**Reception robot for public buildings**

**Who needs it, and why**
- Town halls, hospitals and libraries want a wheeled indoor robot that greets visitors, talks with them and leads them to the right counter.
- It has a screen for a face, on a head that turns and nods.
- They buy by tender. Caretakers look after the robots, not technicians.
- We plan 100 a year.

**Size and mass**
- Turns on the spot within a 600 mm circle.
- Middle of the screen 950 to 1,200 mm above the floor, for seated and standing visitors. Picture at least 190 mm wide.
- At most 40 kg.

**Driving**
- 0.8 m/s on hard floors and short carpet.
- Climbs 1:12 ramps, and holds on them with the power off.
- Crosses 10 mm door sills.
- One person can push it away when it is switched off.
- Eight hours on a charge, at an average draw of 45 W from a 24 V supply.

**Safety**
- A level push of a fifth of its weight, 900 mm up, doesn't tip it.
- Touching a person or object ahead or behind stops it, with no more than 80 N.
- Stops short of stairs at full speed.
- Emergency stop that no single failed electrical part can defeat.

**Head**
- Turns 60° to either side within 1.5 s.
- Looking straight ahead, it nods from 10° down to 20° up.

**Must fit**
- The buyers' charging docks: two contacts, 84 mm apart between middles and 38 mm above the floor, touch the robot's back. The homing beam is on the centre line between them.

**Upkeep and looks**
- A caretaker changes the battery with one hand tool.
- No fastenings show at the front or sides.
- Indoor use; wiped with a damp cloth.

The designer's answer:

**What the floor and the public ask**

I design for about 30 kg. A 1:12 ramp then pulls with 30 × 9.81 × 0.083 = 24 N, or 1.0 N m at each of two 165 mm wheels. A fifth of the weight is 59 N; 900 mm up, that is the hardest load on the stance. The 600 mm circle limits the stance, and the heavy things go low, so that ramps and quick stops use up little of it.

**Six wheels in a small circle**

Two driven wheels on the centre line turn the robot on the spot. They need castors ahead and behind.

One castor at each end, 157 mm from the centre, would put the tipping line between castor and wheel only 118 mm from the middle. Four castors, 72 mm to each side, put it at 148 mm. Swivel castors lose: a 100 mm wheel with 35 mm of trail needs its pivot near 122 mm, and its contact then trails to 87 mm. Omni wheels don't swivel, so their contact stays at 157 mm.

Six rigid wheels would leave the driven ones hanging in a dip. They therefore trail on a sprung axle. Each spring gives 0.66 N/mm × 44 mm = 29 N, and with the weight of wheel and arm each tyre bears about 65 N. Separately sprung wheels would let the robot lean on castors only 72 mm out until a wheel met its stop. I pin both arms to one 16 mm shaft, so the tyres, 180 mm out, hold it upright. The price is that one tyre loses load on a twisted floor. The other's brake alone still holds 3/0.0825 = 36 N against the ramp's 24, but the robot may swing round that tyre, as omni wheels don't resist it, so a stop there must be tried.

The hinge lies 96 mm ahead of the tyres and 38 mm above the floor, so a forward pull adds 38/96 = 0.4 of itself to the tyre load. At a friction of 0.7 the grip is 91/(1 − 0.28) = 126 N forward, but only 71 N in reverse.

Hub motors of 5 N m need no belts or gearboxes, and push with 2 × 5/0.0825 = 121 N. At 95 rpm they reach 0.82 m/s. Their spring-applied brakes hold 3 N m each against the ramp's 1.0.

**A skirt that feels a knock**

A pressure strip would sense only at its own height. Instead the whole lower skirt slides fore and aft on four shoulder screws in slots of the floor plate. Two springs centre it with 18 N. Light barriers trip after 3 mm, at about 18 + 2 × 0.74 × 3 = 22 N plus friction. They have no plunger to crush. Level ribs join the skirt's halves at nose and tail, so that a knock slides the skirt and doesn't spread it.

After a knock at the front, 7 mm remain before the rubber stops. From 0.15 m/s that asks 0.15²/(2 × 0.007) = 1.6 m/s², so the robot slows to this speed near anything it sees. The grip allows 71/30 = 2.4 m/s², which leaves only some 15 ms for latch and driver to react; their delay must be measured. At the rear only 3 mm remain, and it must reverse at under 0.1 m/s.

**Steel low, aluminium high**

The floor plate is 6 mm steel, about 4 kg, only 70 mm up. Six turned posts carry a 4 mm aluminium deck, and four 20 x 20 profiles rise from it to the neck. The battery stands in windows of both plates, resting on a shelf below.

**A neck square to a sloping shoulder**

The shoulder falls 18° to the front. An upright pan axis would need a level platform or an oval gap round the neck. I lean the axis with the shoulder, so a round collar turns in a round well. The cost is that the screen tips up to 17° out of level when the head is turned fully.

Head and neck weigh about 3 kg. Taken at a 100 mm radius, reaching 70°/s in 0.2 s needs 0.03 × 6.1 = 0.2 N m. The axis leans, so the weight of the head ahead of it adds up to 2 × 9.81 × 0.05 × sin 18° = 0.3 N m. A 0.7 N m gear motor through 24:72 teeth gives about 2 N m at 70°/s. A 59 N push at the head puts some 490 N on the upper of two 30 x 42 bearings, a small part of what such a bearing carries.

Tilting about 2 kg that hangs less than 50 mm ahead of its axis takes less than 1 N m. A worm gear motor through the same ratio gives 4.8 N m at 60°/s, and locks when the power goes. Its 7 N m peak puts 194 N on the gear's teeth, about 56 MPa. That is too near acetal's yield of about 65 MPa, so this gear is aluminium. The pan gear sees 32 MPa at its peak and about 4 in daily turning, and is acetal.

A slip ring isn't needed for 75° each way. The head's cables run through the shaft's 20 mm bore, clipped below and above. The length between the clips, about 135 mm, has to take the twist. That is some 560° a metre, well above what torsion-rated cables usually allow, so the free length must grow and its life be tested.

**Panels for a hundred a year**

Injection tools for so many large panels don't suit this volume. Skirt halves, side panels and chest are open shapes of even thickness, so they are vacuum-formed in ABS and trimmed. Forming gives no ribs or bosses; printed PA12 rails glued behind supply them. Panels with many seats and ledges are printed in PA12 directly. The head is a nearly closed ball, rotation-moulded in PA6. Its inside isn't accurate, so only routed edges locate it. Plates are laser-cut, and some are bent; shafts and the pan bearings' seat are turned.

Long pads cover the side panels' screws, and snap-in ear panels cover the head's.

**Power, stopping and wiring**

A 24 V 20 Ah pack holds 480 Wh; one of 15 Ah would be empty after eight hours, with no reserve. Its 42 cells of 3.4 Ah, seven in series and six abreast, take 114 x 133 mm of the case's 130 x 190. Two relays in series feed the drives, each behind its own contact of the emergency stop. Either contact also applies the brakes. A button at the back lifts the brakes while it is held, but only with the main switch off: a relay behind that switch cuts the button's supply, as a button stuck closed would otherwise keep the brakes lifted through an emergency stop. A small battery on the deck, charged by the pack, serves the button when the pack is dead. Six sensors look at the floor through the kick rim. Leads to the side and back panels have loops, so that a panel can be held off while it is unplugged.

**Building it and getting back in**

The floor plate takes castors, axle, motors and wheel driver; then come deck, struts, boards and the bench-built pan unit. Skirt, bands, chest and side panels follow, then the head. Rims, battery and back panels close it. For a battery change, four M4 screws free the lower back panel and two thumb screws free the strap. The pack then lifts and comes out backward.

**Against the brief**

The changes asked for above and below aren't in the model that follows yet; all of them hold up its release.

*Size and mass.* Turning circle: met, about 530 mm. Screen height: met, its middle stays between about 1,050 and 1,110 mm. Picture: met, 212 mm wide at mid-height. Mass: met on the 30 kg estimate; to be weighed.

*Driving.* Speed and ramp: met on hard floors, at 0.82 m/s and with three times the brake torque needed; short carpet is to be tested. At the ramp's crest the driven wheels use up all 6.5 mm of their rise. Sills: 10 mm under a 50 mm radius asks 0.75 of the castors' load, about 70 N at the rear pair. Nose first the motors give 121 N for it; in reverse the grip of 71 N leaves no margin, so the software must take sills nose first. The driven wheels rise only 6.5 mm before they lift the body, so the crossing is to be tested. Pushing by hand: met, with a dead pack too; rolling takes about 0.03 of the weight, or 9 N, and a ramp 24 more. The release button's own 0.8 Ah lift both brakes, which take 0.6 A, for over an hour. Eight hours: met with a new pack, as 45 W × 8 h uses 360 of the pack's 480 Wh. Aged to 80% it holds 384, less the reserve under 21.9 V, so the capacity at which it is replaced must be set.

*Safety.* Tipping: missed. Backward the lever is about 144 mm, and 144/900 is 0.16 of the weight, not 0.2; a longer stance would need a longer skirt. From about 25 N the sprung axle also lets it lean back some 5°, which shortens the lever. Castors and tyres must move out, the weight, now 13 mm behind the middle, must come forward, and the axle must droop less, until the lever is 0.2 × 900 = 180 mm all round even in the lean that is left. Wheel radius and skirt travel keep the castors to about 205 mm inside the 600 mm circle, so a layout must first show that this fits; a ramp's crest then asks more rise of the driven wheels. Touch: force to be tested, estimated at up to 65 N at 0.15 m/s. What sonars and cameras miss is hit at up to 0.82 m/s, where a stop takes 210 mm, not 7; the 80 N are then missed, and a safety scanner must slow the robot. Behind, the fixed charging contacts meet low objects first, and touch a leg in line with them before the skirt trips, so there the target is missed. It is missed too for a table top that reaches over the skirt to the fixed body. A knock square from the side gives no signal either. The rear rim must hang on the skirt like the front one, and upright pressure strips on chest and back must feel a table's edge; their force, and a table's corner that comes between them, are then to be tested. Stairs: to be tested; the front sensors see the floor 285 mm ahead of the front castors, and a stop should take 210. On a damp floor with a friction of 0.5 the grip of 71 N falls to 54 and the stop grows to about 250 mm. These sensors therefore dip by 11°: at 15° they would see only 230 mm ahead, and at 10° they would lose the floor at a ramp's crest. The test must also show that they see a shiny floor at so flat an angle. Emergency stop: met for the drives' power, by the doubled contacts and relays, and for the brakes, as a release button stuck closed has no supply while the main switch is on.

*Head.* Turning: met, 75° each way, with 60° in 60/70 + 0.2 = 1.1 s, starting and stopping included. Nodding: met straight ahead, 15° down and 25° up. Turned fully aside, it looks only about 2° down.

*Dock, upkeep and looks.* Dock: met for the contacts' places, and for the beam's receiver, on the centre line 40 mm up; docking is to be tested once the rear rim slides, as a push of more than 22 N would trip the skirt. Battery: met with one hex key. Hidden fastenings: met, under pads, collar and ear panels, or facing the floor. Damp wiping: to be tested; the fan and loudspeaker slots at the back are open. The side panels' free rear corners are soft, an estimated 20 to 40 mm under 50 N, and spring back; the back rails must reach behind them. Volume: met by processes that need only simple forming and rotation moulds. Cost: not costed; the tenders need it before release.

design.py (build123d, millimetres) builds the pieces and their assembly, and ends with product, the parts list, where each made piece names the folder of its shop programs. Its other words: bodies: what moves as one, the first standing still; joins: how the copies of a body hold; joints: a tree, each at 0 in the pose drawn; stops: copies that meet at the end of a range; couples: gears, screws, belts and cables; rolls: how it runs on the floor; springs: their two ends; cables: drawn only; order: each copy with the way it comes from, and how far; show: about six seconds of the product at work; along: threaded on before the wire is fixed; window: a spring in windows of both bodies; yearly: how many are made in a year; spec: the ratings, loads, sizes and flows of such a product; drives: what moves each axis. Part 1 of 5:

FILE: design.py
"""Reception service robot: two hub wheels on a sprung axle between four omni castors, and a display head that pans and tilts.

It faces -x and its left side is -y; the origin lies on the floor between the drive wheels.
"""
import functools
import math
from itertools import accumulate

from build123d import *


# ---------------------------------------------------------------- body skin
BODY_ROWS = [  # z, nose x, corner x, corner y, x of the widest place, half width, tail x
    (20, -233, -179, 146, -6, 222, 228),
    (60, -247, -190, 155, -6, 236, 240),
    (110, -256, -200, 160, -5, 247, 248),
    (170, -258, -208, 162, -3, 249, 250),
    (230, -250, -210, 161, 0, 240, 248),
    (290, -238, -205, 159, 8, 216, 232),
    (350, -225, -197, 157, 19, 190, 211),
    (410, -212, -186, 156, 28, 177, 203),
    (480, -197, -172, 154, 33, 172, 203),
    (600, -172, -149, 152, 40, 169, 204),
    (800, -131, -111, 148, 51, 166, 203),
    (1020, -86, -69, 143, 62, 162, 199),
]
CORNER_BLEND, BROW_BLEND, EDGE_BLEND = 26, 25, 22  # legs of the blends: front corners, brow, shoulder's edge
NECK_X, NECK_Z, LEAN = 61, 938, 18  # the neck's foot; the shoulder and the pan axis lean forward together
CROWN, DROOP = 0.0007, 0.001  # the shoulder falls away by so much a mm squared, to the sides and to the back
WALL, SEAM, BOND = 3, 1, 0.2  # panel wall, gap between panels, glue line
LEDGE, LAP = 2.5, 8  # a ledge behind a panel's edge: thickness, and how far it reaches under
FEATHER, FEATHER_L, BLUNT, LEDGE_BLUNT = 45, 25, 1.5, 2  # printed edges sharper and longer than this are chamfered; the ledge under the chest takes more
SKIRT_GAP, CHEST_GAP = 1.6, 2.2  # the skirt is the bumper, and floats: it is parted from the band along the sill, and slides under the chest

# ---------------------------------------------------------------- panel lines, seen from the side
SLANT, FRONT_LINE, TOP_LINE = 12, (-92, 791), (29, 881)  # the chest's slant; a point on its edge, and on the shoulder's
BORDER_R = 50  # where the two edges meet
BAND = (11, 7)  # the border band's width, down the front and along the shoulder
FRAME = (38, 30)  # from the same edges to the side panel
BAND_FOOT = [(-186, 297, 200), (-236, 188, 15), (-300, 172, 0)]  # the band's outer edge sweeps in to the nose
BAND_JOINTS, BAND_TONGUE = (530, 800), (8, 30, 14)  # printed in three lengths; a tongue, from and to behind the chest's edge and so long, joins them
BAND_GROOVE, BAND_CUSP = 0.8, 64  # depth of the line beside the band; how far its frame runs along the sill
BAND_RIB, BAND_POST, BAND_LUG = (16, 16), (-145, 130), 6  # behind the chest's edge, and its height; the post under its foot
RIB_LAP, BAND_LEG_Z, BAND_LEG = 70, 557, (25, 18)  # the lower rib runs on beside the middle one; over the joint a leg, so wide and high, reaches the front strut
NOSE_PIN, NOSE_PIN_AT = (6, 20), (-245, 185)  # lines up the skirt's halves
SKIRT_RIBS, SKIRT_RIB_T = [(-212, 162), (216, 110)], 6  # level ribs in nose and tail keep a knock from spreading the skirt against its guides: x of the inner edge and z of the underside
RIB_TONGUE = (-30, 60, 9)  # each left rib's tongue lies on the right rib: from y, to y, and its thickness
RIB_SCREW_R, RIB_SCREW_ANGLES = 228, (2, 13)  # two screws join them from below, between floor plate and hem
TAIL_FLANGE, TAIL_LEG = (130, 36), 20  # a tail rib's glue flange, so long and high, and the width of its leg
BAND_LIES = {"lower": (SLANT, 0), "middle": (SLANT, 0), "top": (-LEAN, 25)}  # each is turned to lie flat in the printer
CHEST_FOOT, CHEST_HALF, CHEST_R = -607, 165, 118  # the U of the chest panel, measured down its slant
BROW_TOP, BROW_SAG = 64, 27
SILL, SILL_SLOPE, SILL_R, PANEL_R = (-100, 268), 5, 35, 40  # the side panel's lower edge, and its corners
HEM_Z, RIM_Z = 56, 22  # the skirt's lower edge; the kick rim below it
RIM_SPLIT = 170  # the rim is in four pieces
BACK_HALF, BACK_SPLIT = 60, 600  # two service panels close the back
LIGHT_X, LIGHT_H = (-73, 40), 7  # the light slot in the sill
PAD_AT, PAD_SLANT, PAD_L, PAD_W, PAD_H = (-8, -167, 602), 9.5, 405, 104, 19
PAD_CROWN, PAD_EDGE, PAD_WALL = 6, 13, 2.5
PAD_PEGS, PEG_BULB = [(-142, 0), (0, -30), (0, 30), (142, 0)], 8.7  # along and across; they pop into rubber grommets
PAD_NOTCH = (100, 45, 8)  # for the fingertips, in its rear edge: from, length and height
PANEL_SCREW_X, PANEL_SCREW_Z, PANEL_HOLE, BRACKET_Y = -8, (490, 700), 13, 150  # under the pads
SPIGOT_PLAY = (0.2, 1.2)  # of a side rail's spigots in the panel: the lower one sets its height
HEM_LUGS, HEM_LUG = (-50, 50), (14, 3.5)  # x of the notches in the hem that locate the skirt's rail, and their size
BAND_SCREWS = [(-5, 815), (70, 838)]  # x, z; behind the side panels
BAND_WEB_X, BAND_WEB_Z, BAND_WEB_T, BAND_NEST = (-15, 115), -59, 4, 14  # a web behind the band's tail: its ends and height from the neck's foot, its thickness, and its lap round the neck plate's corner
FRONT_STAY_Z, STAY_T, STAY_H = (380, 755), 5, 20
RAIL_X, RAIL_SPINE, RAIL_TAB, RAIL_SCREW_Y, RAIL_SCREWS = 172, 30, 30, 50, (35, 180)  # the back rails; their screws lie so far above and below the middle
STOP_Z, RESET_Z, RELEASE_Z, SPEAKER_Z, FAN_Z, INLET_Z, SWITCH_Z, REAR_SONAR_Z = 855, 802, 765, (708, 644), 540, 462, 405, 350  # on the back
SPEAKER_PITCH, FAN_PITCH = 42, 50  # their screws
BACK_FACE, BACK_SEAT = 205, 188  # x of the flats for the buttons, and of the seats inside
BACK_RIB_TOE, BACK_RIB_KNEE = (206, 305), 400  # the lower panel's ribs: x and z of their lower end, and the z where they are deepest
STEREO_BASE, STEREO_LENS, STEREO_L, STEREO_BACK, STEREO_PITCH = 60, 12, 23, 17, 44  # upright on the centre line, its lenses flush with the chest

# ---------------------------------------------------------------- chassis
WHEEL_D, WHEEL_W, TRACK, AXLE_D, AXLE_FLATS = 165, 45, 360, 16, 14  # 6.5 inch hub servo motor
BRAKE = (88, 10)  # the boss on its outer cover
CASTOR_D, CASTOR_W, CASTOR_SLEEVE, ROLLER_D, ROLLERS = 100, 38, (12, 40), 19, 9  # omni wheels, with two rows of rollers; a 13 mm sill takes 0.9 of their load
CASTOR_X, CASTOR_Y, CASTOR_PLAY = 157, 72, 3  # they don't swivel, and so stand close inside the rim; the room round them in the floor plate
BLOCK, BLOCK_PITCH, CASTOR_BLOCK_H, SWING_BLOCK_H, SWING_THREAD = (40, 20), 24, 29, 46, 16  # the blocks of castors and swing shaft, from one flat bar
FLOOR_Z, FLOOR_R, FLOOR_HALF, FLOOR_T = 70, 220, 166, 6
BAYS = [(-90, 95, 152), (-57, 38, 113), (-27, 27, 81)]  # in the floor plate, for wheel, swing arm and motor lead: from x, to x, and the y where they begin
DECK_Z, DECK_T, DECK_L, DECK_W, DECK_R = 190, 4, 410, 330, 100
POST_AT, POST_D, PILLAR_THREAD = [(-118, 155), (-45, 104), (118, 133)], 16, 14
SWING_X, SWING_Z, SWING_Y, SWING_W = -96, 38, 133, 30  # both wheels trail on one stiff axle, which holds the robot upright sideways; hinged low, it presses them down as they pull
SWING_BOSS, SWING_NOSE, SWING_NECK, SWING_TOP, SWING_CORNER = 14, 40, (46, 62), 66, 6.5  # an arm's outline, from the shaft
SWING_BAR, SWING_JOURNAL, SWING_PIN, SWING_PLAY = 16, 14.96, (5, 28), 0.5  # the shaft, the pins through it, and its end play on each side
BUSH_BORE, BUSH_D, BUSH_L, BUSH_FLANGE = 15, 17, 17, (23, 1)
CLAMP_L, CLAMP_T, CLAMP_PITCH, CLAMP_NIP, CLAMP_THREAD = 54, 8, (36, 16), 0.3, 10  # its screws are tightened to 2 N m
BUMP_PAD, BUMP_X = (20, 26, 3), (-26, 27)  # rubber under the floor plate, ahead of the shaft and behind it
SWING_RANGE = (-9, 4)  # the wheels go 15 mm down and 6.5 up; a 13 mm sill under two castors takes 7 of the droop
SPRING_D, SPRING_WIRE, SPRING_COILS, SPRING_FREE = 28, 1.8, 9, 130  # 0.66 N/mm; each wheel bears 65 N at rest, and 55 N at full droop
SPIGOT_D, SPIGOT_H, SPIGOT_LEAD, SPIGOT_THREAD = 24, 8, 2, 9  # one stands in each end of a spring
BATTERY, BATTERY_X, BATTERY_PLAY = (130, 75, 190), 115, 1  # it stands in windows of deck and floor plate, and lifts out through the back
BATTERY_LOOP, BATTERY_LEAD_X = (64, 20, 28), -52  # its carrying loop and its lead, on top
RELEASE_BATTERY, RELEASE_BATTERY_AT = (62, 32, 56), (155, -96)  # lifts the brakes when the pack is dead; on the deck, clear of the strap's thumb screws
SHELF, SHELF_SCREW = (138, 100), (50, 44.5)  # under the floor plate's window
STRAP_X, STRAP_T, STRAP_W, STRAP_FOOT, STRAP_FOAM = 164, 1.5, 28, 21, 3
GUIDE_Y, GUIDE_D, GUIDE_L, GUIDE_PLAY, GUIDE_FOOT = 133, 6, 10, 0.4, (26, 18)  # the skirt slides on four shoulder screws in slots of the floor plate; its feet, so long and high
BUMP_RANGE, BUMP_TRIP, BUMP_SPARE = (-6, 10), 3, 3  # forward and back to rubber; it trips so far each way, at 20 to 55 N; the slots run on, so that the rubber can give
POST_BUFFER = (26, 15.4, 18)  # rubber sleeves on the corner posts: outside, free bore and length
BEAM_Y, FORK, FORK_GAP, FORK_PITCH, VANE = 119, (6.4, 22, 13.4), (9, 5), 19, (10, 2)  # a light barrier looks between two vanes on each rear foot
RETURN_X, RETURN_L, RETURN_FREE, RETURN_D, RETURN_WIRE, RETURN_COILS = 105, 34, 46, 13, 1, 8  # a spring a side, in windows of floor plate and rail, centres it: 0.74 N/mm, 9 N at rest
RETURN_WALL = 5
SKIRT_SCREW, SIDE_RIM_SCREW, REAR_RIM_SCREWS, SHELF_T = (-166, 148), (108, 176), [(200, 35), (186, 104)], 4
RIM_END_SCREW, RIM_END_LEG, RIM_GRIP = (153, 145.5), 12, 7  # a slim leg at each end of the rear rim stands between the skirt's guide and its spring; the screws end inside the floor plate
RIM_FLANGE, RIM_GUSSET = (8, 12), (183, 198)  # a side rim's flange, so deep under the outside and so high; y of its gussets' free edge, at the shelf and at the foot
CONTACT, CONTACT_AT, CONTACT_PITCH, CONTACT_THREAD, CONTACT_PAD = (44, 12, 14), (229, 42, 38), 28, 7, 12
STUD_AF, STUD_L, STUD_THREAD = 7, 15, 8  # a brass standoff in each contact takes the lead's ring terminal, metal on metal
LUG_RING, LUG_NECK, LUG_BARREL, LUG_SLEEVE = (8.5, 4.3, 0.8), 7.8, (4, 4.8), (4.9, 10.5)  # that terminal, M4, for 1.5 to 2.5 mm2
EYE_D, SONAR_D, EYE_L, EYE_PITCH, EYE_Z = 10, 16, 12, 24, 40  # the barrels of the sensors that look out through the rim
DROP_ANGLES, DROP_DIPS = (6, 52, 143), (11, 15, 15)  # from the nose, on each side; the front ones see the floor 285 mm ahead of the castors, and a stop on a damp floor takes 250
SONAR_ANGLE, SONAR_AIM, SONAR_RISE = 35, 20, 10
FLOOR_WAYS, SIDE_WAY = [(-152, 0), (200, 0)], (72, 128)  # grommets in the floor plate
BEND = 4  # cables bend on four diameters

# ---------------------------------------------------------------- torso frame and electrics
STRUT, STRUT_X, STRUT_Y, STRUT_TOP, STRUT_THREAD = 20, (-45, 100), 85, 845, 14  # profile 20 x 20, slot 6
SLOT_W, SLOT_LIP, SLOT_ROOM, SLOT_DEEP = 6.2, 1.6, 11, 6.1
STRUT_PIN = (4, 16)  # spring pins in cross holes set the height of the brackets and the neck plate
SHEET, BEND_R = 3, 4
BRACKET_H, BRACKET_PITCH, BRACKET_FOOT = 50, 26, 12  # the foot reaches so far each way from its screws
TRAY_Z, TRAY_SCREW_Z, TRAY_WAY = (425, 740), (438, 727), (38, 462)  # y and z of its grommets
STANDOFF_L, BOARD_T, BOARD_CORNER, BOARD_HOLE = 12, 1.6, 3, 3.2
POWER_BOARD, POWER_X = (110, 160), -36
BASE_BOARD, BASE_X = (150, 80), -160
MOTION_BOARD, MOTION_Z = (130, 90), 540
POWER_PLUGS = {"battery": (0, -65), "charger": (32, -67), "inlet": (46, -51), "switch": (-38, -30), "wheels": (-38, 52), "computer": (44, -30), "neck": (44, 44), "base": (14, 73), "release": (-46, -51)}
BASE_PLUGS = {
    "left side drop": (-52, 34), "left sonar": (-36, 34), "left front drop": (-20, 34), "left bump": (-7, 34),
    "right bump": (7, 34), "right front drop": (20, 34), "right sonar": (36, 34), "right side drop": (52, 34),
    "left rear drop": (-69, 14), "link": (-69, 0), "halt": (-69, -13), "right rear drop": (69, 15), "dock": (69, 2), "rear sonar": (69, -13),
    "left brake": (-54, -34), "right brake": (-42, -34), "release": (-30, -34), "stop": (-15, -34), "power": (14, -34), "reset": (50, -34),
}
MOTION_PLUGS = {
    "left limit": (-48, 37), "pan": (-28, 37), "tilt": (-4, 37), "angle": (14, 37), "right limit": (32, 37), "supply": (56, 10), "link": (-56, 0),
    "left light": (-46, -37), "right light": (46, -37),
}
COMPUTER, COMPUTER_Z = (170, 170), 620
AMPLIFIER, AMPLIFIER_Z = (70, 50), 680
DRIVER, DRIVER_X, DRIVER_PITCH = (97, 150, 31), -60, (44, 140)  # driver and converters lie on the floor plate, which cools them
CONVERTER, CONVERTER_AT, CONVERTER_PITCH = (50, 74, 30), (16, 42), 64
SENSOR_WAY, DRIVE_WAY, CONVERTER_WAY, REAR_WAY = (-160, 100), (-85, 105), (-8, 100), (60, 105)  # grommets on each side of the deck
GROMMET, SMALL_GROMMET = (20, 15), (12, 8)  # hole and bore
BRIDGE_Z, BRIDGE_H, BRIDGE_T = 828, 18, 5  # the bar under the neck that holds the head's cables
CLIP_D, CLIP_W, CLIP_T, CLIP_LINER, CLIP_LEGS, CLIP_SCREW, CLIP_END = 10, 12, 0.8, 1.5, 1.8, 13, 19  # rubber-lined P-clips; the harness is 10.5 across
CLIP_Z, YOKE_CLIP, CLIP_POST, CLIP_ACCESS = -110, (24, 38), (10, 5.3, 20), 11  # one on the bridge and one on a spacer in the yoke, along the pan axis; the length between takes the twist
BUNDLE = {"display": (-2.25, 0.2), "hub": (2.95, 0.5), "tilt": (1, -3.35), "angle": (0.4, 3.7)}  # its leads, from its middle
HARNESS_X, WAY_W, WAY_FLOOR, WAY_X = 4.5, 12, -10, (19, 28)  # it leaves the shaft's bore backward, behind the chin, by notches in hub and yoke

# ---------------------------------------------------------------- neck; heights along the pan axis from the neck's foot
PAN, TILT = 28, 25
PAN_RANGE, TILT_RANGE = 75, (3, 43)
COLLAR = [(59, -5), (59, 3), (54, 15), (51.5, 26), (49, 40)]  # radius, height
COLLAR_WALL, COLLAR_SCREW_R, COLLAR_SCREW_ANGLES = 2.5, 36, (0, 155, 205)
SOCKET_R, SOCKET_T, SOCKET_SPIGOT, SOCKET_TOP = 127.5, 2, 99.6, 75  # the collar carries a socket under the head, whose rear lip ends in a flat land
SOCKET = [(-76, 39, 10), (-58, 39, 20), (-36, 58, 20), (112, 58, 10)]  # its lips cover the neck's slot at every tilt, and the front one stays under the chin: x, half width and corner
WELL_R, WELL_Z, COVER_SCREW_R = 60, -6, 52  # the shoulder's well under the collar
PLATE_TOP, PLATE_X, PLATE_FOOT_Z, PLATE_SCREW_Z = -40, (-152, 66), 798, (810, 834)  # neck plate
PAN_BEARING = (30, 42, 7)  # 6806-2RS
HOUSING_D, HOUSING_H, HOUSING_FLANGE, HOUSING_FLANGE_T, HOUSING_SPIGOT, HOUSING_LIP = 50, 34, 68, 5, 46, 39
HOUSING_SCREW_R, BEARING_SPAN = 29, 32
RETAINER_T, RETAINER_EARS = 4, (32, 116)  # the ears carry the limit switches and the stops
SHAFT_BORE, SHAFT_END, GEAR_SEAT, HUB_D, HUB_Z, HUB_PILOT = 20, -79.5, 34, 56, (-23, -2), (28, 3)
HUB_SCREW_R, HUB_SCREW_ANGLE, HUB_SINK, HUB_THREAD = 22.5, 29, 8, 10
CLIP_GROOVE, CLIP_SPACER = (28.6, 1.6), 3  # DIN 471, 30 x 1.5; the spacer brings it below the housing, where it can be spread
MODULE, PINION_Z, GEAR_Z, GEAR_W, PINION_W, BACKLASH = 1, 24, 72, 8, 10, 0.1  # both stages
SLIP, SINK_D = 0.04, 8  # a pilot's clearance; the counterbore of an M4 cap screw
FLAG_R, FLAG_T, FINGER_R, FINGER_W = 28, 4, 43.6, 8  # presses a switch's lever to midway between its operating point and its stop
LIMIT_WAYS = [(5, -74), (5, 74)]  # for the switches' leads
LIMIT_R, LIMIT_ANGLE, PAN_STOP_R, PAN_STOP_ANGLE = 52, 87, 39, 106  # from the back; the pan switches at 82 degrees and stops at 93
PAN_BUFFER, TILT_BUFFER = (10, 6.7, 4), (9, 4.8, 6.5)  # rubber sleeves, stretched on: outside, free bore and length
PAN_MOTOR_OFF, PAN_MOTOR_RING = 7, 31  # 37 mm gear motor
PAN_D_SHAFT, TILT_D_SHAFT = (6, 5.5), (8, 7)  # the motors' shafts: across, and over the flat
TILT_Z = 138
YOKE_D, YOKE_HALF, YOKE_T, YOKE_SINK, ARM_T, ARM_HALF, ARM_SCREW_X = 84, 24, 12, 4.5, 8, 20, 12
ARM_FOOT, DOWEL_X, DOWEL, DOWEL_SLOT = 33, 27, (4, 16), 1  # two dowels set each arm on the base, the rear one in a slot
ARM_WAIST, CHIN_ROOM = -6, (12, 24)  # the chin's edge runs into a notch in its waist, so far back and so high
TILT_BEARING, TILT_SEAT, TILT_LIP = (8, 22, 7), 21.98, 18  # 608-2RS in an N7 seat
WORM_BUSH, REBATE_CORNER = 14, (-20.5, -21)  # from the worm gearbox's shaft
TILT_MOTOR_ANGLE, REBATE, WORM_HOLES = 45, 5, [(x, y) for x in (-35, 13) for y in (-15, 15)]
TILT_STOP_R, TILT_SPARE, STOP_PIN, SENSOR_PITCH = 28, 1, (5, 24), 29  # the buffer acts within so many degrees past the range
CHEEK_Y, CHEEK_R, WING_Y, WING_HALF, WING_SCREW = 43, 31, 126, 36, (120.5, 28)
CHEEK_PILOT, SPIGOT_L, GEAR_BORE = 16, 1.4, 12.5  # its reamed hole centres the gear from one side and the pivot from the other
PIVOT_FLANGE, PIVOT_T, PIVOT_D, PIVOT_SCREW_R, GEAR_SCREW_R = 30, 3, 12, 11, 23
PIVOT_JOURNAL = 7.97  # it slides into its 608 bearing by hand, through the ear, since the closed head leaves no way for an anvil
MAGNET, PIVOT_NOSE, PULLER_THREAD = (6, 2.5), (7.6, 5), 8  # the nose holds the magnet clear of the bearing's steel

# ---------------------------------------------------------------- head; about the tilt axis, the face toward -x
HEAD_R, HEAD_HALF, HEAD_WALL = 125, 33, 3  # two half balls with a cylinder between
FACE_X, SURROUND_X, HEAD_SEAM = -62, -58, 0.6
LENS_R, LENS_T, LENS_EDGE = 108.5, 6, 5
MASK_R, MASK_T = 106, 3.5
TAPE_T = 0.5  # foam tape holds the lens, and seals round the microphones
WINDOW = (212, 136, 40)  # as high as the display's active area
CAMERA_Z, CAMERA_HOLE, CAMERA_L, CAMERA_PITCH = 85, 16, 18, 28
MIC_R, MIC_D, MIC_H, MIC_PORT, MIC_RING = 99.5, 9.7, 4.5, 2, (7.5, 0.6)
DISPLAY, GASKET_T, GASKET_SQUEEZE = (228.6, 143.1, 9), 3, 1  # 10.1 inch 16:10 module, active area 217 x 135.6
MOUTH_R = 108.6  # the shell's routed mouth; no fit is taken from its moulded inside
SLOT = [(-35.5, 35, 6), (-12, 35, 10), (8, 51, 10), (76, 51, 6)]  # the neck's slot: x, half width and corner
EAR_R, EAR_RING, EAR_GAP, EAR_UNDER = 37, (11.5, 13.5), 0.25, 121
CUP_RIM, CUP_WALL = 118.3, 2  # a cup under each ear holds the shell
EAR_FLOOR, EAR_SCREW, EAR_HOOK_R, EAR_HOOK_ANGLES = 102, (-25, 11), 32, (0, 115, -115)
HOOK_W, HOOK_T, HOOK_ROOT, BARB = 14, 2.3, 2.8, 0.8  # each takes 16 N to go on and 32 N to come off
LAMP_D, LAMP_Z, LAMP_POST = 42, 112, 5  # on three posts in the ear
REAR_CAMERA_AIM, REAR_CAMERA_HOLE = (35, 15), 18  # out and up
HEAD_MODULE, HEAD_MODULE_Y, HEAD_MODULE_PITCH, MODULE_POST = (44, 60, 10), 82, 52, 6

# ---------------------------------------------------------------- fasteners
PITCH = {2: 0.4, 3: 0.5, 4: 0.7, 5: 0.8, 6: 1, 8: 1.25}
CLEAR = {2: 2.4, 3: 3.4, 4: 4.5, 5: 5.5, 6: 6.6}
CAP_HEAD = {2: 3.8, 3: 5.5, 4: 7, 5: 8.5, 6: 10, 8: 13}  # ISO 4762
PILOT, STANDOFF_D, CLINCH_D = 2.2, 4.2, 5.4  # for 2.9 tapping screws; shanks of the press-in parts
CONTACT_WASHER, CLIP_WASHER, POST_WASHER = (7, 3.2, 0.5), (10, 5.3, 1), (18, 6.4, 1.6)  # ISO 7089 M3 and M5, and ISO 7093 M6: outside, bore and thickness
SPRING_WASHER = (7.6, 4.1, 0.9)  # DIN 127 B, M4, pressed flat

# ---------------------------------------------------------------- worked out
FLOOR_TOP, DECK_TOP, AXLE_Z = FLOOR_Z + FLOOR_T, DECK_Z + DECK_T, WHEEL_D / 2
POST_L, STRUT_L, STRUT_FACE = DECK_Z - FLOOR_TOP, STRUT_TOP - DECK_TOP, STRUT_Y + STRUT / 2
SWING_REACH, SWING_RISE, SWING_ROOF = -SWING_X, AXLE_Z - SWING_Z, FLOOR_Z - BUMP_PAD[2] - SWING_Z
SWING_BLOCK_Y, CASTOR_BLOCK_Y = SWING_Y - SWING_W / 2 - SWING_PLAY - BUSH_FLANGE[1] - BLOCK[1] / 2, CASTOR_Y + (CASTOR_SLEEVE[1] + BLOCK[1]) / 2
GUIDE_X = [x + s * (POST_BUFFER[0] + GUIDE_FOOT[0]) / 2 - travel for s, (x, _), travel in zip((-1, 1), POST_AT[::2], BUMP_RANGE[::-1])]
RETURN_Y, RETURN_Z, CLIP_AXIS = FLOOR_HALF - RETURN_D / 2, FLOOR_Z + FLOOR_T / 2, CLIP_D / 2 + CLIP_LINER + CLIP_T
RAIL_Z, RAIL_REACH = sum(PANEL_SCREW_Z) / 2, (PANEL_SCREW_Z[1] - PANEL_SCREW_Z[0] + BRACKET_H + RAIL_TAB) / 2
PIN_Z = (*PANEL_SCREW_Z, PLATE_FOOT_Z - STRUT_PIN[0] / 2)
SPRING_L = DECK_Z - SWING_Z - SWING_TOP
TRAY_X = STRUT_X[0] - STRUT / 2
CENTRES, RATIO = MODULE * (PINION_Z + GEAR_Z) / 2, GEAR_Z / PINION_Z
PLATE_UNDER, GEAR_UNDER, YOKE_TOP = PLATE_TOP - SHEET, HUB_Z[0] - GEAR_W, HUB_Z[1] + YOKE_T
RETAINER_TOP, ARM_Y = PLATE_TOP + RETAINER_T, YOKE_HALF + ARM_T
PIVOT_SHOULDER = ARM_Y - CHEEK_Y - SHEET
MASK_BACK = FACE_X + MASK_T
DISPLAY_FRONT = MASK_BACK + GASKET_T - GASKET_SQUEEZE
WING_X = DISPLAY_FRONT + DISPLAY[2]
UP, DOWN = (Align.CENTER, Align.CENTER, Align.MIN), (Align.CENTER, Align.CENTER, Align.MAX)
X, Y, Z = Vector(1, 0, 0), Vector(0, 1, 0), Vector(0, 0, 1)
SIDES = (-1, 1)  # left, right


def sin(degrees):
    return math.sin(math.radians(degrees))


def cos(degrees):
    return math.cos(math.radians(degrees))


def tan(degrees):
    return math.tan(math.radians(degrees))


def polar(r, degrees):
    return r * cos(degrees), r * sin(degrees)


def corners(x, y):
    return [(a * x, b * y) for a in SIDES for b in SIDES]


def both_sides(*points):
    return [(x, s * y) for x, y in points for s in SIDES]


def symmetric(half):
    """An outline from its right half's (x, y, corner radius)."""
    return [(x, -y, r) for x, y, r in half] + half[::-1]


def facing(point, way, across=None):
    """A place at point whose z axis looks along way."""
    return Plane(origin=point, x_dir=across, z_dir=way).location


def spot(place, *point):
    return (place * Pos(*point)).position


NECK = Location((NECK_X, 0, NECK_Z), (0, -LEAN, 0))
TURNED = NECK * Rot(0, 0, PAN)
HEAD = TURNED * Pos(0, 0, TILT_Z) * Rot(0, TILT, 0)
CHEST = facing((FRONT_LINE[0], 0, FRONT_LINE[1]), (-cos(SLANT), 0, sin(SLANT)), -Y)  # y runs up the slant, z out of the chest
PAD = facing(PAD_AT, -Y, (sin(PAD_SLANT), 0, cos(PAD_SLANT)))  # x runs up the left pad
PAD_ASKEW = Rot(0, 0, 45)  # the pad lies corner to corner in the printer
SLOT_AT = Rot(0, -sum(TILT_RANGE) / 2, 0)  # in the head; z along the neck at the middle of the tilt
TILT_MOTOR_AT = CENTRES * cos(TILT_MOTOR_ANGLE), TILT_Z - CENTRES * sin(TILT_MOTOR_ANGLE)  # x, z on the yoke
TILT_STOP_AT = TILT_STOP_R * cos(sum(TILT_RANGE) / 2), TILT_Z - TILT_STOP_R * sin(sum(TILT_RANGE) / 2)
PAN_MOTOR = Pos(-CENTRES, 0, PLATE_UNDER) * Rot(0, 0, -90)
PAN_MOTOR_HOLES = [(x, y - PAN_MOTOR_OFF) for x, y in (polar(PAN_MOTOR_RING / 2, a) for a in (30, 150, 210, 330))]
TILT_MOTOR = facing((TILT_MOTOR_AT[0], -YOKE_HALF - REBATE, TILT_MOTOR_AT[1]), -Y, -Z)
SWITCH_T, SWITCH_HOLES = 6.4, [(-4.75, 0), (4.75, 0)]  # subminiature microswitch
LIMITS = [Rot(0, 0, s * LIMIT_ANGLE) * facing((LIMIT_R, 0, RETAINER_TOP + SWITCH_T * (s < 0)), Z * s, Y * s) for s in SIDES]
LIMIT_SCREWS = [tuple(spot(at, *hole))[:2] for at in LIMITS for hole in SWITCH_HOLES]
CLIP_AT = NECK * facing((CLIP_AXIS, 0, CLIP_Z), -X, Y)
YOKE_CLIP_SCREW = YOKE_CLIP[0] - CLIP_SCREW, YOKE_CLIP[1]
CLIPS = [CLIP_AT, TURNED * facing((YOKE_CLIP[0], YOKE_HALF - CLIP_POST[2], YOKE_CLIP[1]), -Y, -X)]
PAN_STOPS = [polar(PAN_STOP_R, s * PAN_STOP_ANGLE) for s in SIDES]
FORKS = [facing((GUIDE_X[1], s * BEAM_Y, FLOOR_TOP), Z, X * s) for s in SIDES]  # y looks outward
FORK_HOLES = [(s * FORK_PITCH / 2, -FORK_GAP[0]) for s in SIDES]
YOKE_SCREWS = [polar(HUB_SCREW_R, a + s * HUB_SCREW_ANGLE) for a in (0, 180) for s in SIDES]
GEAR_SCREWS = [(y, x) for x, y in YOKE_SCREWS]
HOUSING_SCREWS = corners(*polar(HOUSING_SCREW_R, 45))
COVER_SCREWS = corners(*polar(COVER_SCREW_R, 45))
COLLAR_SCREWS = [polar(COLLAR_SCREW_R, a) for a in COLLAR_SCREW_ANGLES]
PIVOT_SCREWS = [polar(PIVOT_SCREW_R, a) for a in (0, 120, 240)]
TILT_GEAR_SCREWS = corners(*polar(GEAR_SCREW_R, 45))
MICS = [(0, MIC_R), (-HEAD_HALF - MIC_R, 0), (0, -MIC_R), (HEAD_HALF + MIC_R, 0)]  # y, z
EARS = [facing((0, s * HEAD_HALF, 0), Y * s, X) for s in SIDES]
FACE_CAMERA = facing((FACE_X + 0.5, 0, CAMERA_Z), -X, Y)
REAR_AIMS = [Vector(cos(REAR_CAMERA_AIM[0]) * cos(REAR_CAMERA_AIM[1]), s * sin(REAR_CAMERA_AIM[0]) * cos(REAR_CAMERA_AIM[1]), sin(REAR_CAMERA_AIM[1])) for s in SIDES]
REAR_CAMERAS = [facing(Y * s * HEAD_HALF + aim * (HEAD_R - 0.5), aim, (Z - aim * aim.Z).normalized()) for s, aim in zip(SIDES, REAR_AIMS)]
FRONT_STAYS = [spot(CHEST.inverse(), STRUT_X[0], 0, z) for z in FRONT_STAY_Z]  # their screws, seen from the chest
STEREO = Pos(0, FRONT_STAYS[1].Y, STEREO_BACK)
CASTOR_HOLES = [(x + s * BLOCK_PITCH / 2, y) for x, y in corners(CASTOR_X, CASTOR_BLOCK_Y) for s in SIDES]
SWING_HOLES = both_sides(*[(SWING_X + s * BLOCK_PITCH / 2, SWING_BLOCK_Y) for s in SIDES])
PILLARS, SPRING_SEATS = both_sides(*POST_AT), both_sides((0, SWING_Y))
STRUTS = [(x, s * STRUT_Y) for x in STRUT_X for s in SIDES]
STRAP_SCREWS = [(STRAP_X, s * (BATTERY[1] / 2 + STRAP_FOOT - 8)) for s in SIDES]
GUIDES, BAND_POSTS = both_sides(*[(x, GUIDE_Y) for x in GUIDE_X]), both_sides(BAND_POST)
DRIVER_SCREWS = [(DRIVER_X + x, y) for x, y in corners(DRIVER_PITCH[0] / 2, DRIVER_PITCH[1] / 2)]
CONVERTER_SCREWS = [(CONVERTER_AT[0], s * CONVERTER_AT[1] + e * CONVERTER_PITCH / 2) for s in SIDES for e in SIDES]
POWER_AT, BASE_AT = (Location((x, 0, DECK_Z + STANDOFF_L), (0, 0, 90)) for x in (POWER_X, BASE_X))
COMPUTER_AT = facing((TRAY_X - STANDOFF_L, 0, COMPUTER_Z), -X, -Y)
MOTION_AT, AMPLIFIER_AT = (facing((TRAY_X - SHEET + STANDOFF_L, 0, z), X, Y) for z in (MOTION_Z, AMPLIFIER_Z))


def board_holes(size):
    return corners(size[0] / 2 - 5, size[1] / 2 - 5)


TRAY_POSTS = [at * Pos(x, y) for at, size in ((COMPUTER_AT, COMPUTER), (MOTION_AT, MOTION_BOARD), (AMPLIFIER_AT, AMPLIFIER)) for x, y in board_holes(size)]
DECK_POSTS = [at * Pos(x, y) for at, size in ((POWER_AT, POWER_BOARD), (BASE_AT, BASE_BOARD)) for x, y in board_holes(size)]
STRAP_H = FLOOR_Z + BATTERY[2] - DECK_TOP + STRAP_FOAM - 1  # the foam is squeezed by a third
RIM_SCREWS = both_sides(*REAR_RIM_SCREWS, RIM_END_SCREW)
SKIRT_SCREWS, SHELF_SCREWS = both_sides(SKIRT_SCREW) + corners(*SIDE_RIM_SCREW), [(BATTERY_X + x, y) for x, y in corners(*SHELF_SCREW)]
DECK_GROMMETS = both_sides(SENSOR_WAY, DRIVE_WAY, CONVERTER_WAY, REAR_WAY)
CLAMP_SCREWS = corners(CLAMP_PITCH[0] / 2, CLAMP_PITCH[1] / 2)


# ================================================================ features that many pieces share
def bore(places, d, depth):
    """Holes in the part being built, from each place down its z axis."""
    with Locations(*places):
        Cylinder(d / 2, depth, align=DOWN, mode=Mode.SUBTRACT)


def tapped(places, m, depth):
    """Blind metric threads, drilled three pitches deeper."""
    bore(places, m, depth)
    bore(places, m - PITCH[m], depth + 3 * PITCH[m])


def on(z, points):
    return [Pos(x, y, z) for x, y in points]


def under(z, points):
    return [facing((x, y, z), -Z) for x, y in points]


def seated(places, z):
    return [at * Pos(0, 0, z) for at in places]


def holes_of(places, points, z):
    return [at * Pos(x, y, z) for at in places for x, y in points]


def pair(pitch):
    return [(s * pitch / 2, 0) for s in SIDES]


def block(x, y, z):
    """A box between two x, two y and two z."""
    (x0, x1), (y0, y1), (z0, z1) = sorted(x), sorted(y), sorted(z)
    return Solid.make_box(x1 - x0, y1 - y0, z1 - z0, Plane((x0, y0, z0)))


def outline(points):
    """A face through (u, v) or (u, v, corner radius)."""
    with BuildSketch() as sketch:
        Polygon(*[p[:2] for p in points], align=None)
        for p in points:
            if len(p) > 2 and p[2]:
                fillet(sketch.vertices().sort_by_distance((*p[:2], 0))[0], p[2])
    return sketch.sketch


def turned(profile):
    """A solid of revolution about z through (radius, z)."""
    with BuildPart() as solid:
        with BuildSketch(Plane.XZ):
            add(outline(profile))
        revolve(axis=Axis.Z)
    return solid.part


def ring(outer, inner, z0, z1):
    return turned([(inner / 2, z0), (outer / 2, z0), (outer / 2, z1), (inner / 2, z1)])


def bent_section(points, t, r):
    """The section of a sheet t thick, bent to the inner radius r, from the corners of its middle line."""
    middle = [Vector(*p) for p in points]
    lefts = [Z.cross(b - a).normalized() for a, b in zip(middle, middle[1:])]

    def side(s):
        for p, before, after in zip(middle, lefts[:1] + lefts, lefts + lefts[-1:]):
            corner, turn = p + (before + after) * s * t / 2 / (1 + before.dot(after)), round(s * before.cross(after).Z, 6)
            yield corner.X, corner.Y, turn and (r if turn > 0 else r + t)

    return outline([*side(-1), *reversed([*side(1)])])


def seen_from(place, part):
    with BuildPart() as piece:
        add(place.inverse() * part)
    return piece.part


def feather_edges(part):
    """The long outside edges where a cut runs out of the skin at a flat angle."""
    beside = {}
    for face in part.faces():
        for edge in face.edges():
            beside.setdefault(edge, []).append(face)

    def sharp(edge, t):
        a, b = (face.normal_at(edge @ t) for face in beside[edge])
        return 180 - a.get_angle(b) < FEATHER and a.cross(b).dot(edge % t) > 0

    return [edge for edge in beside if edge.length > FEATHER_L and len(beside[edge]) == 2 and any(sharp(edge, t) for t in (0.02, 0.5, 0.98))]


def mirrored(left):
    with BuildPart() as right:
        add(mirror(left, about=Plane.XZ, mode=Mode.PRIVATE))
    return right.part


# ================================================================ the body's skin, from which all its panels are cut
def row_at(z):
    """The body's section at any height, on smooth curves through its rows."""
    k = max(i for i, row in enumerate(BODY_ROWS[:-1]) if row[0] <= z or i == 0)

    def slope(i, c):
        runs = [(b[0] - a[0], (b[c] - a[c]) / (b[0] - a[0])) for a, b in zip(BODY_ROWS, BODY_ROWS[1:])][max(i - 1, 0):i + 1]
        return sum(rate / h for h, rate in runs) / sum(1 / h for h, _ in runs)

    a, b = BODY_ROWS[k], BODY_ROWS[k + 1]
    h = b[0] - a[0]
    t = (z - a[0]) / h
    return [(1 + 2 * t) * (1 - t) ** 2 * a[c] + t * (1 - t) ** 2 * h * slope(k, c) + t * t * (3 - 2 * t) * b[c] + t * t * (t - 1) * h * slope(k + 1, c) for c in range(1, 7)]


def wall_point(u, z):
    """Round the section: u is 0 at the nose, 1 to 2 in the corner's blend, 3 at the widest place and 4 at the tail."""
    if u < 0:
        p = wall_point(-u, z)
        return Vector(p.X, -p.Y, z)
    nose, corner_x, corner_y, widest, half, tail = row_at(z)
    if u >= 3:
        return Vector(widest + (tail - widest) * sin(90 * (u - 3)), half * cos(90 * (u - 3)), z)
    front_r = (corner_y**2 + (corner_x - nose) ** 2) / (2 * (corner_x - nose))
    flank_r = ((widest - corner_x) ** 2 + (half - corner_y) ** 2) / (2 * (half - corner_y))
    a = math.degrees(math.asin(corner_y / front_r) - CORNER_BLEND / front_r) * min(u, 1)
    b = math.degrees(math.asin((widest - corner_x) / flank_r) - CORNER_BLEND / flank_r) * min(3 - u, 1)
    front = Vector(nose + front_r * (1 - cos(a)), front_r * sin(a), z)
    flank = Vector(widest - flank_r * sin(b), half - flank_r * (1 - cos(b)), z)
    t = min(max(u - 1, 0), 1)
    reach = (flank - front).length / 3 / cos((90 - a - b) / 4) ** 2
    p, q = front + Vector(sin(a), cos(a)) * reach, flank - Vector(cos(b), sin(b)) * reach
    return front * (1 - t) ** 3 + p * 3 * t * (1 - t) ** 2 + q * 3 * t * t * (1 - t) + flank * t**3


def roof_point(p):
    return Vector(p.X, p.Y, NECK_Z + (p.X - NECK_X) * tan(LEAN) - CROWN * p.Y**2 - DROOP * max(p.X - NECK_X, 0) ** 2)


@functools.cache
def eave(u):
    """Where wall and shoulder would meet without their blend."""
    p = Vector(0, 0, NECK_Z)
    for _ in range(8):
        p = roof_point(wall_point(u, p.Z))
    return p


def skin_point(u, v):
    """Up the skin: v is 0 at the lowest row, 1 to 2 in the shoulder's blend and 3 under the collar."""
    edge, t = eave(u), min(max(abs(u) - 1, 0), 1)
    leg = BROW_BLEND + (EDGE_BLEND - BROW_BLEND) * t * t * (3 - 2 * t)
    if v <= 1:
        return wall_point(u, BODY_ROWS[0][0] + (edge.Z - leg - BODY_ROWS[0][0]) * v)
    inward = Vector(NECK_X - edge.X, -edge.Y)
    roof = roof_point(edge + inward.normalized() * (leg + (inward.length - WELL_R / 2 - leg) * max(v - 2, 0)))
    t = min(v - 1, 1)
    return wall_point(u, edge.Z - leg) * (1 - t) ** 2 + edge * 2 * t * (1 - t) + roof * t * t


@functools.cache
def skin_normal(u, v):
    p = skin_point(u, v)
    return p, (skin_point(u, v + 1e-5) - p).cross(skin_point(u + 1e-5, v) - p).normalized()


@functools.cache
def skin_faces(depth):
    """Wall and shoulder, lofted through rings that lie so deep under the outside."""
    half = [0, 0.2, 0.4, 0.6, 0.8, 0.92, 1, 1.15, 1.32, 1.5, 1.68, 1.85, 2, 2.07, 2.18, 2.35, 2.55, 2.78, 3, 3.14, 3.28, 3.42, 3.56, 3.7, 3.85, 4]
    us = [-u for u in half[:0:-1]] + half
    waist = [wall_point(u, BACK_SPLIT) for u in us]
    run = [0, *accumulate((b - a).length for a, b in zip(waist, waist[1:]))]

    def hoop(v):
        return Wire([Edge.make_spline([p - n * depth for p, n in (skin_normal(u, v) for u in us[:-1])], parameters=run, periodic=True)])

    wall, shoulder = [k / 28 for k in range(29)], [1 + k / 5 for k in range(5)] + [2 + k / 10 for k in range(11)]
    return [Shell.make_loft([hoop(v) for v in vs]).face() for vs in (wall, shoulder)]


def skin_rims(depth):
    wall, shoulder = (face.edges().filter_by(lambda e: e.is_closed).sort_by(SortBy.LENGTH) for face in skin_faces(depth))
    return wall[-1], shoulder[0]


@functools.cache
def skin(outer=0, inner=WALL):
    """The layer between two depths."""
    rims = [Face.make_surface_from_curves(a, b) for a, b in zip(skin_rims(outer), skin_rims(inner))]
    return Solid(Shell(skin_faces(outer) + skin_faces(inner) + rims))


@functools.cache
def core(depth):
    """All that lies deeper."""
    return Solid(Shell(skin_faces(depth) + [Face.make_surface(Wire([rim])) for rim in skin_rims(depth)]))


UNDER = WALL + BOND  # where what is glued behind a panel begins
FAR = 320


def across(points):
    """A side view's outline, right through the body."""
    with BuildPart() as prism:
        with BuildSketch(Plane.XZ):
            add(outline(points))
        extrude(amount=FAR, both=True)
    return prism.part


def front_x(z, back):
    return FRONT_LINE[0] + (z - FRONT_LINE[1]) * tan(SLANT) + back / cos(SLANT)


def top_z(x, down):
    return TOP_LINE[1] + (x - TOP_LINE[0]) * tan(LEAN) - down / cos(LEAN)

def sill_z(x, up):
    return SILL[1] + (x - SILL[0]) * tan(SILL_SLOPE) + up / cos(SILL_SLOPE)


def meet(height, back):
    """Where the chest's edge, set back, crosses a line whose z is height(x)."""
    x = 0
    for _ in range(12):
        x = front_x(height(x), back)
    return x, height(x)


def border_line(back, down, radius):
    """From the tail along the shoulder to its corner."""
    return [(FAR, top_z(FAR, down)), (*meet(lambda x: top_z(x, down), back), radius)]


def band_outline(grow):
    """All that the band's outer edge encloses: band, chest and shoulder."""
    (_, z0, r0), (x1, z1, r1), (x2, z2, _) = BAND_FOOT
    foot = [(front_x(z0, BAND[0] + grow), z0, r0), (x1 + grow * 0.7, z1 - grow * 0.8, r1 + grow), (x2, z2 - grow)]
    return border_line(BAND[0] + grow, BAND[1] + grow, BORDER_R - 5 - grow / 2) + foot + [(x2, 1100), (FAR, 1100)]


def window_outline(shrink):
    """The opening that the side and back panels fill."""
    back = FRAME[0] + shrink
    return border_line(back, FRAME[1] + shrink, PANEL_R - shrink) + [(*meet(lambda x: sill_z(x, shrink), back), SILL_R - shrink), (FAR, sill_z(FAR, shrink))]


def sill_outline(up):
    """All that lies above the sill."""
    return [(-FAR, sill_z(-FAR, up)), (FAR, sill_z(FAR, up)), (FAR, 1100), (-FAR, 1100)]


def hem_notch(x, grow):
    half, top = HEM_LUG[0] / 2 + grow, HEM_Z + HEM_LUG[1] + grow
    return [(x - half, HEM_Z - LAP), (x + half, HEM_Z - LAP), (x + half, top, 3.2 + grow), (x - half, top, 3.2 + grow)]


def slant_strip(back, z):
    """Between two lines behind the chest's edge, and two heights."""
    return across([(front_x(z[k], back[j]), z[k]) for j, k in ((0, 0), (1, 0), (1, 1), (0, 1))])


def light_outline(grow, below=0):
    x0, x1 = LIGHT_X[0] - grow, LIGHT_X[1] + grow
    r = 3.5 + grow / 2
    return [(x0, sill_z(x0, below)), (x1, sill_z(x1, below)), (x1, sill_z(x1, LIGHT_H + grow), r), (x0, sill_z(x0, LIGHT_H + grow), r)]


def chest_outline(grow):
    """The chest panel seen square on: a U under an arched top."""
    with BuildSketch() as sketch:
        half, foot = CHEST_HALF + grow, CHEST_FOOT - grow
        add(outline([(-half, foot, CHEST_R + grow), (half, foot, CHEST_R + grow), (half, FAR), (-half, FAR)]))
        add(above_brow(grow), mode=Mode.SUBTRACT)
    return sketch.sketch


def above_brow(up):
    radius = (CHEST_HALF**2 + BROW_SAG**2) / (2 * BROW_SAG)
    with BuildSketch() as sketch:
        Rectangle(2 * FAR, 2 * FAR, align=(Align.CENTER, Align.MIN))
        with Locations((0, BROW_TOP - radius)):
            Circle(radius + up, mode=Mode.SUBTRACT)
    return sketch.sketch


def chest_zone(grow):
    """The room that the chest panel takes, grown at its edges."""
    with BuildPart() as zone:
        with BuildSketch(Plane(CHEST).offset(-grow)):
            add(chest_outline(grow))
        extrude(amount=100)
    return zone.part


def shoulder_zone(grow):
    """The room that the shoulder cover takes, grown at its edges."""
    with BuildPart() as zone:
        with BuildSketch(Plane(CHEST)):
            add(above_brow(SEAM / 3 - 3 * grow))
        extrude(amount=400, both=True)
        add(across(border_line(grow, grow, BORDER_R) + [(front_x(700, grow), 700), (-FAR, 700), (-FAR, 1100), (FAR, 1100)]), mode=Mode.INTERSECT)
    return zone.part


def left_of(y, z=(0, 1100)):
    return block((-FAR - 5, FAR + 5), (-FAR - 5, y), z)


# ================================================================ body panels
@functools.cache
def make_left_shell():
    """Half of the skirt."""
    with BuildPart() as shell:
        add(skin())
        add(left_of(-SEAM / 4, (HEM_Z, 400)), mode=Mode.INTERSECT)
        add(across(band_outline(SEAM / 2)), mode=Mode.SUBTRACT)
        add(across(sill_outline(SEAM / 2 - SKIRT_GAP)), mode=Mode.SUBTRACT)
        for x in HEM_LUGS:
            add(across(hem_notch(x, 0)), mode=Mode.SUBTRACT)
    return shell.part


def make_right_shell():
    return mirrored(make_left_shell())


def on_flank(x, z, side):
    """The place on the body's outside, at this x and z of one side; its z axis looks outward."""
    low, high = 2, 4
    for _ in range(30):
        u = (low + high) / 2
        low, high = (u, high) if wall_point(u, z).X < x else (low, u)
    point = wall_point(side * u, z)
    return facing(point, (wall_point(side * u, z + 0.01) - point).cross(wall_point(side * u + 0.001, z) - point).normalized())


PEG_SEATS = [on_flank(p.X, p.Z, s) for s in SIDES for p in (spot(PAD, *peg) for peg in PAD_PEGS)]


@functools.cache
def make_left_side_panel():
    with BuildPart() as panel:
        add(skin())
        add(left_of(-BACK_HALF - SEAM / 2), mode=Mode.INTERSECT)
        add(across(window_outline(SEAM / 2)), mode=Mode.INTERSECT)
        add(across(light_outline(SEAM / 4, -LAP)), mode=Mode.SUBTRACT)
        bore([facing((PANEL_SCREW_X, -200, z), -Y) for z in PANEL_SCREW_Z], PANEL_HOLE, 60)
        bore([PAD * at for at in on(20, PAD_PEGS)], SMALL_GROMMET[0], 40)  # under the pad
    return panel.part


def make_right_side_panel():
    return mirrored(make_left_side_panel())


def make_chest_panel():
    with BuildPart() as panel:
        with BuildSketch():
            add(chest_outline(0))
        extrude(amount=100)
        add(CHEST.inverse() * skin(), mode=Mode.INTERSECT)
        bore([STEREO * Pos(0, s * STEREO_BASE / 2, 30) for s in SIDES], STEREO_LENS + BOND, 40)  # the lenses pass through, and locate the upper stay
    return panel.part


def make_shoulder_cover():
    with BuildPart() as well:  # for the collar; its rim falls to the back with the shoulder
        add(ring(2 * (WELL_R + WALL), 2 * COLLAR_SCREW_R + 14, WELL_Z - WALL, 0))
        split(bisect_by=Plane((0, 0, -WALL - 0.3), z_dir=(0, -0.03, 1)), keep=Keep.BOTTOM)
    with BuildPart() as cover:
        add(skin())
        add(shoulder_zone(0), mode=Mode.INTERSECT)
        add(NECK * Rot(0, 0, 90) * well.part)
        with Locations(*[NECK * at for at in on(PLATE_TOP, COVER_SCREWS)]):
            Cylinder(6, WELL_Z - PLATE_TOP - 1, align=UP)  # legs onto the neck plate
        bore([NECK * Pos(0, 0, 20)], 2 * WELL_R, 20 - WELL_Z)
        bore([NECK * at for at in on(0, COVER_SCREWS)], 8, -PLATE_TOP - 4)
        bore([NECK * at for at in on(0, COVER_SCREWS)], CLEAR[4], 50)
    return seen_from(NECK, cover.part)


RIB_SCREWS = [under(z, [(s * RIB_SCREW_R * cos(a), RIB_SCREW_R * sin(a)) for a in RIB_SCREW_ANGLES]) for s, (_, z) in zip(SIDES, SKIRT_RIBS)]  # in the nose, and in the tail


def skirt_rib(end, y, heights, depth):
    """A level slab in the skirt's nose (0) or tail (1), between two heights above the rib's underside."""
    x, z = SKIRT_RIBS[end]
    return block((x, SIDES[end] * FAR), y, [z + h for h in heights]) & core(depth)


def with_tongue(half, end):
    """The left one of a pair of ribs: its tongue has a lead-in, and holes for two inserts."""
    *span, thick = RIB_TONGUE
    with BuildPart() as left:
        add(half)
        add(skirt_rib(end, span, (SKIRT_RIB_T, SKIRT_RIB_T + thick), UNDER + LEDGE + SEAM))
        chamfer(left.faces().sort_by(Axis.Y)[-1].edges().sort_by(Axis.Z)[0], BLUNT)
        bore(seated(RIB_SCREWS[end], -SKIRT_RIB_T), 5, thick)
    return left.part


def with_screw_holes(half, end):
    """The right one of a pair of ribs."""
    with BuildPart() as right:
        add(mirrored(half))
        bore(RIB_SCREWS[end], CLEAR[4], SKIRT_RIB_T)
    return right.part


@functools.cache
def band_foot():
    """The band below the sill, glued to the skirt by a ledge, which carries the nose's rib; it slides under the chest's edge."""
    (x, z), (rib_x, rib_z) = NOSE_PIN_AT, SKIRT_RIBS[0]
    with BuildPart() as relief:
        add(skin(-1, UNDER))
        add(left_of(1, (100, 400)), mode=Mode.INTERSECT)
        add(across(band_outline(-SEAM / 2)), mode=Mode.SUBTRACT)
    with BuildPart() as foot:
        add(skin(0, UNDER + LEDGE))
        add(left_of(-SEAM / 8, (100, 400)), mode=Mode.INTERSECT)
        add(across([(front_x(300, 30), 300), (front_x(260, 30), 260, 60), (rib_x + LAP, rib_z - LAP, 10), (-FAR, rib_z - LAP), (-FAR, 300)]), mode=Mode.INTERSECT)
        add(block((-FAR, x + 6), (-SEAM / 8, -NOSE_PIN[1] / 2 - 4), (z - 6, z + 6)) & core(UNDER + 1))  # for the pin
        add(relief.part, mode=Mode.SUBTRACT)
        add(across(sill_outline(SEAM / 2 - SKIRT_GAP)), mode=Mode.SUBTRACT)
        add(chest_zone(CHEST_GAP), mode=Mode.SUBTRACT)
        chamfer(feather_edges(foot.part), BLUNT)
        add(skirt_rib(0, (-FAR, -SEAM / 8), (0, SKIRT_RIB_T), UNDER + 1))
        bore([facing((x, 0, z), Y)], NOSE_PIN[0] + BOND, NOSE_PIN[1] / 2 + 0.5)
    return foot.part


def make_left_band_foot():
    return with_tongue(band_foot(), 0)


def make_right_band_foot():
    return with_screw_holes(band_foot(), 0)


@functools.cache
def tail_rib():
    """Glued in the skirt by a flange, whose leg ends flush with seam and hem and so locates it."""
    long, high = TAIL_FLANGE
    low, top = (SKIRT_RIBS[1][1] + (SKIRT_RIB_T + s * high) / 2 for s in SIDES)
    with BuildPart() as rib:
        with BuildSketch(Plane.YZ):
            add(outline([(-SEAM / 4, HEM_Z), (-SEAM / 4, top), (-long, top, 5), (-long, low, 5), (-TAIL_LEG, low, 20), (-TAIL_LEG, HEM_Z)]))
        extrude(amount=FAR)
        add(skin(UNDER, UNDER + LEDGE), mode=Mode.INTERSECT)
        add(skirt_rib(1, (-FAR, -SEAM / 4), (0, SKIRT_RIB_T), UNDER + 1))
    return rib.part


def make_left_tail_rib():
    return with_tongue(tail_rib(), 1)


def make_right_tail_rib():
    return with_screw_holes(tail_rib(), 1)


@functools.cache
def left_band():
    """The border band and the window's frame in one, with ledges behind the edges of chest, shoulder, side and back panels."""
    sill, back = meet(lambda x: sill_z(x, 0), BAND_CUSP), FRAME[0] + LAP
    with BuildPart() as relief:
        add(skin(-1, UNDER))
        add(left_of(1), mode=Mode.INTERSECT)
        add(across(border_line(-2 * LAP, -2 * LAP, BORDER_R) + [(front_x(200, -2 * LAP), 200), (FAR, 200)]) - across(window_outline(-SEAM / 2)) - chest_zone(SEAM) - shoulder_zone(SEAM), mode=Mode.SUBTRACT)
    with BuildPart() as groove:
        add(skin(-1, BAND_GROOVE))
        add(left_of(1), mode=Mode.INTERSECT)
        add(across(band_outline(SEAM / 2)) - across(band_outline(-SEAM / 2)), mode=Mode.INTERSECT)
    with BuildPart() as band:
        add(skin(0, UNDER + LEDGE))
        add(left_of(-SEAM / 2), mode=Mode.INTERSECT)
        add(across(border_line(back, FRAME[1] + LAP, PANEL_R - LAP) + [(front_x(sill[1] + 25, back), sill[1] + 25, 20), (sill[0], sill[1] + LAP + 2), (sill[0], 200), (-FAR, 200), (-FAR, 1100), (FAR, 1100)]), mode=Mode.INTERSECT)
        add(across(sill_outline(SEAM / 2)), mode=Mode.INTERSECT)
        add(across(border_line(-LAP, -LAP, BORDER_R + LAP) + [(front_x(700, -LAP), 700), (-FAR, 700), (-FAR, 1100), (FAR, 1100)]), mode=Mode.SUBTRACT)
        add(chest_zone(-LAP), mode=Mode.SUBTRACT)
        add(relief.part, mode=Mode.SUBTRACT)
        add(groove.part, mode=Mode.SUBTRACT)
    return band.part


def band_place(length, side=-1):
    lean, turn = BAND_LIES[length]
    return Rot(0, lean, -side * turn)


def band_tongue(z, grow):
    """The inner half of the band's thickness, above one of its joints."""
    front, back, length = BAND_TONGUE
    return slant_strip((front - grow, back + grow), (z - 1, z + length + grow)) & left_of(-BACK_HALF) & core(WALL - grow)


def band_rib(z0, z1, ahead=0, depth=UNDER + 1):
    """Stiffens the band from inside."""
    back, high = BAND_RIB
    inside = slant_strip((back - ahead, back - ahead + WALL), (z0, z1)) & left_of(-BACK_HALF) & core(depth)
    return inside - Pos(0, high + LEDGE) * core(UNDER + 1)


def band_length(z0, z1):
    """Between two heights; at a joint it has a pocket below and a tongue above."""
    with BuildPart() as band:
        add(left_band())
        add(left_of(1, (z0 + 0.05, z1 - 0.05)), mode=Mode.INTERSECT)
        if z0 in BAND_JOINTS:
            add(band_tongue(z0, BOND / 2), mode=Mode.SUBTRACT)
        if z1 in BAND_JOINTS:
            add(band_tongue(z1, 0) - core(UNDER + LEDGE - 0.1))
    return band.part


@functools.cache
def make_left_lower_band():
    (x, y), z = BAND_POSTS[0], DECK_TOP + POST_L
    with BuildPart() as lug:  # it stands on a post of the deck
        with BuildSketch(Plane.XY.offset(z)):
            add(outline([(x - 20, y + 9, 8), (x + 9, y + 9, 8), (x + 9, -FAR), (x - 20, -FAR)]))
        extrude(amount=BAND_LUG)
        add(core(UNDER + 1), mode=Mode.INTERSECT)
        bore([Pos(x, y, z + BAND_LUG)], CLEAR[6], BAND_LUG)
    with BuildPart() as band:
        add(band_length(0, BAND_JOINTS[0]))
        chamfer(feather_edges(band.part), LEDGE_BLUNT)
        add(lug.part)
        add(band_rib(z + 3, BAND_JOINTS[0] - 2, WALL + BOND))
        add(band_rib(BAND_JOINTS[0] - 4, BAND_JOINTS[0] + BAND_TONGUE[2] - 2, WALL + BOND, UNDER + LEDGE - 1))
        add(band_rib(BAND_JOINTS[0] + BAND_TONGUE[2] - 4, BAND_JOINTS[0] + RIB_LAP, WALL + BOND, UNDER + LEDGE + BOND / 2))  # glued under the middle length, and to its rib
    return seen_from(band_place("lower"), band.part)
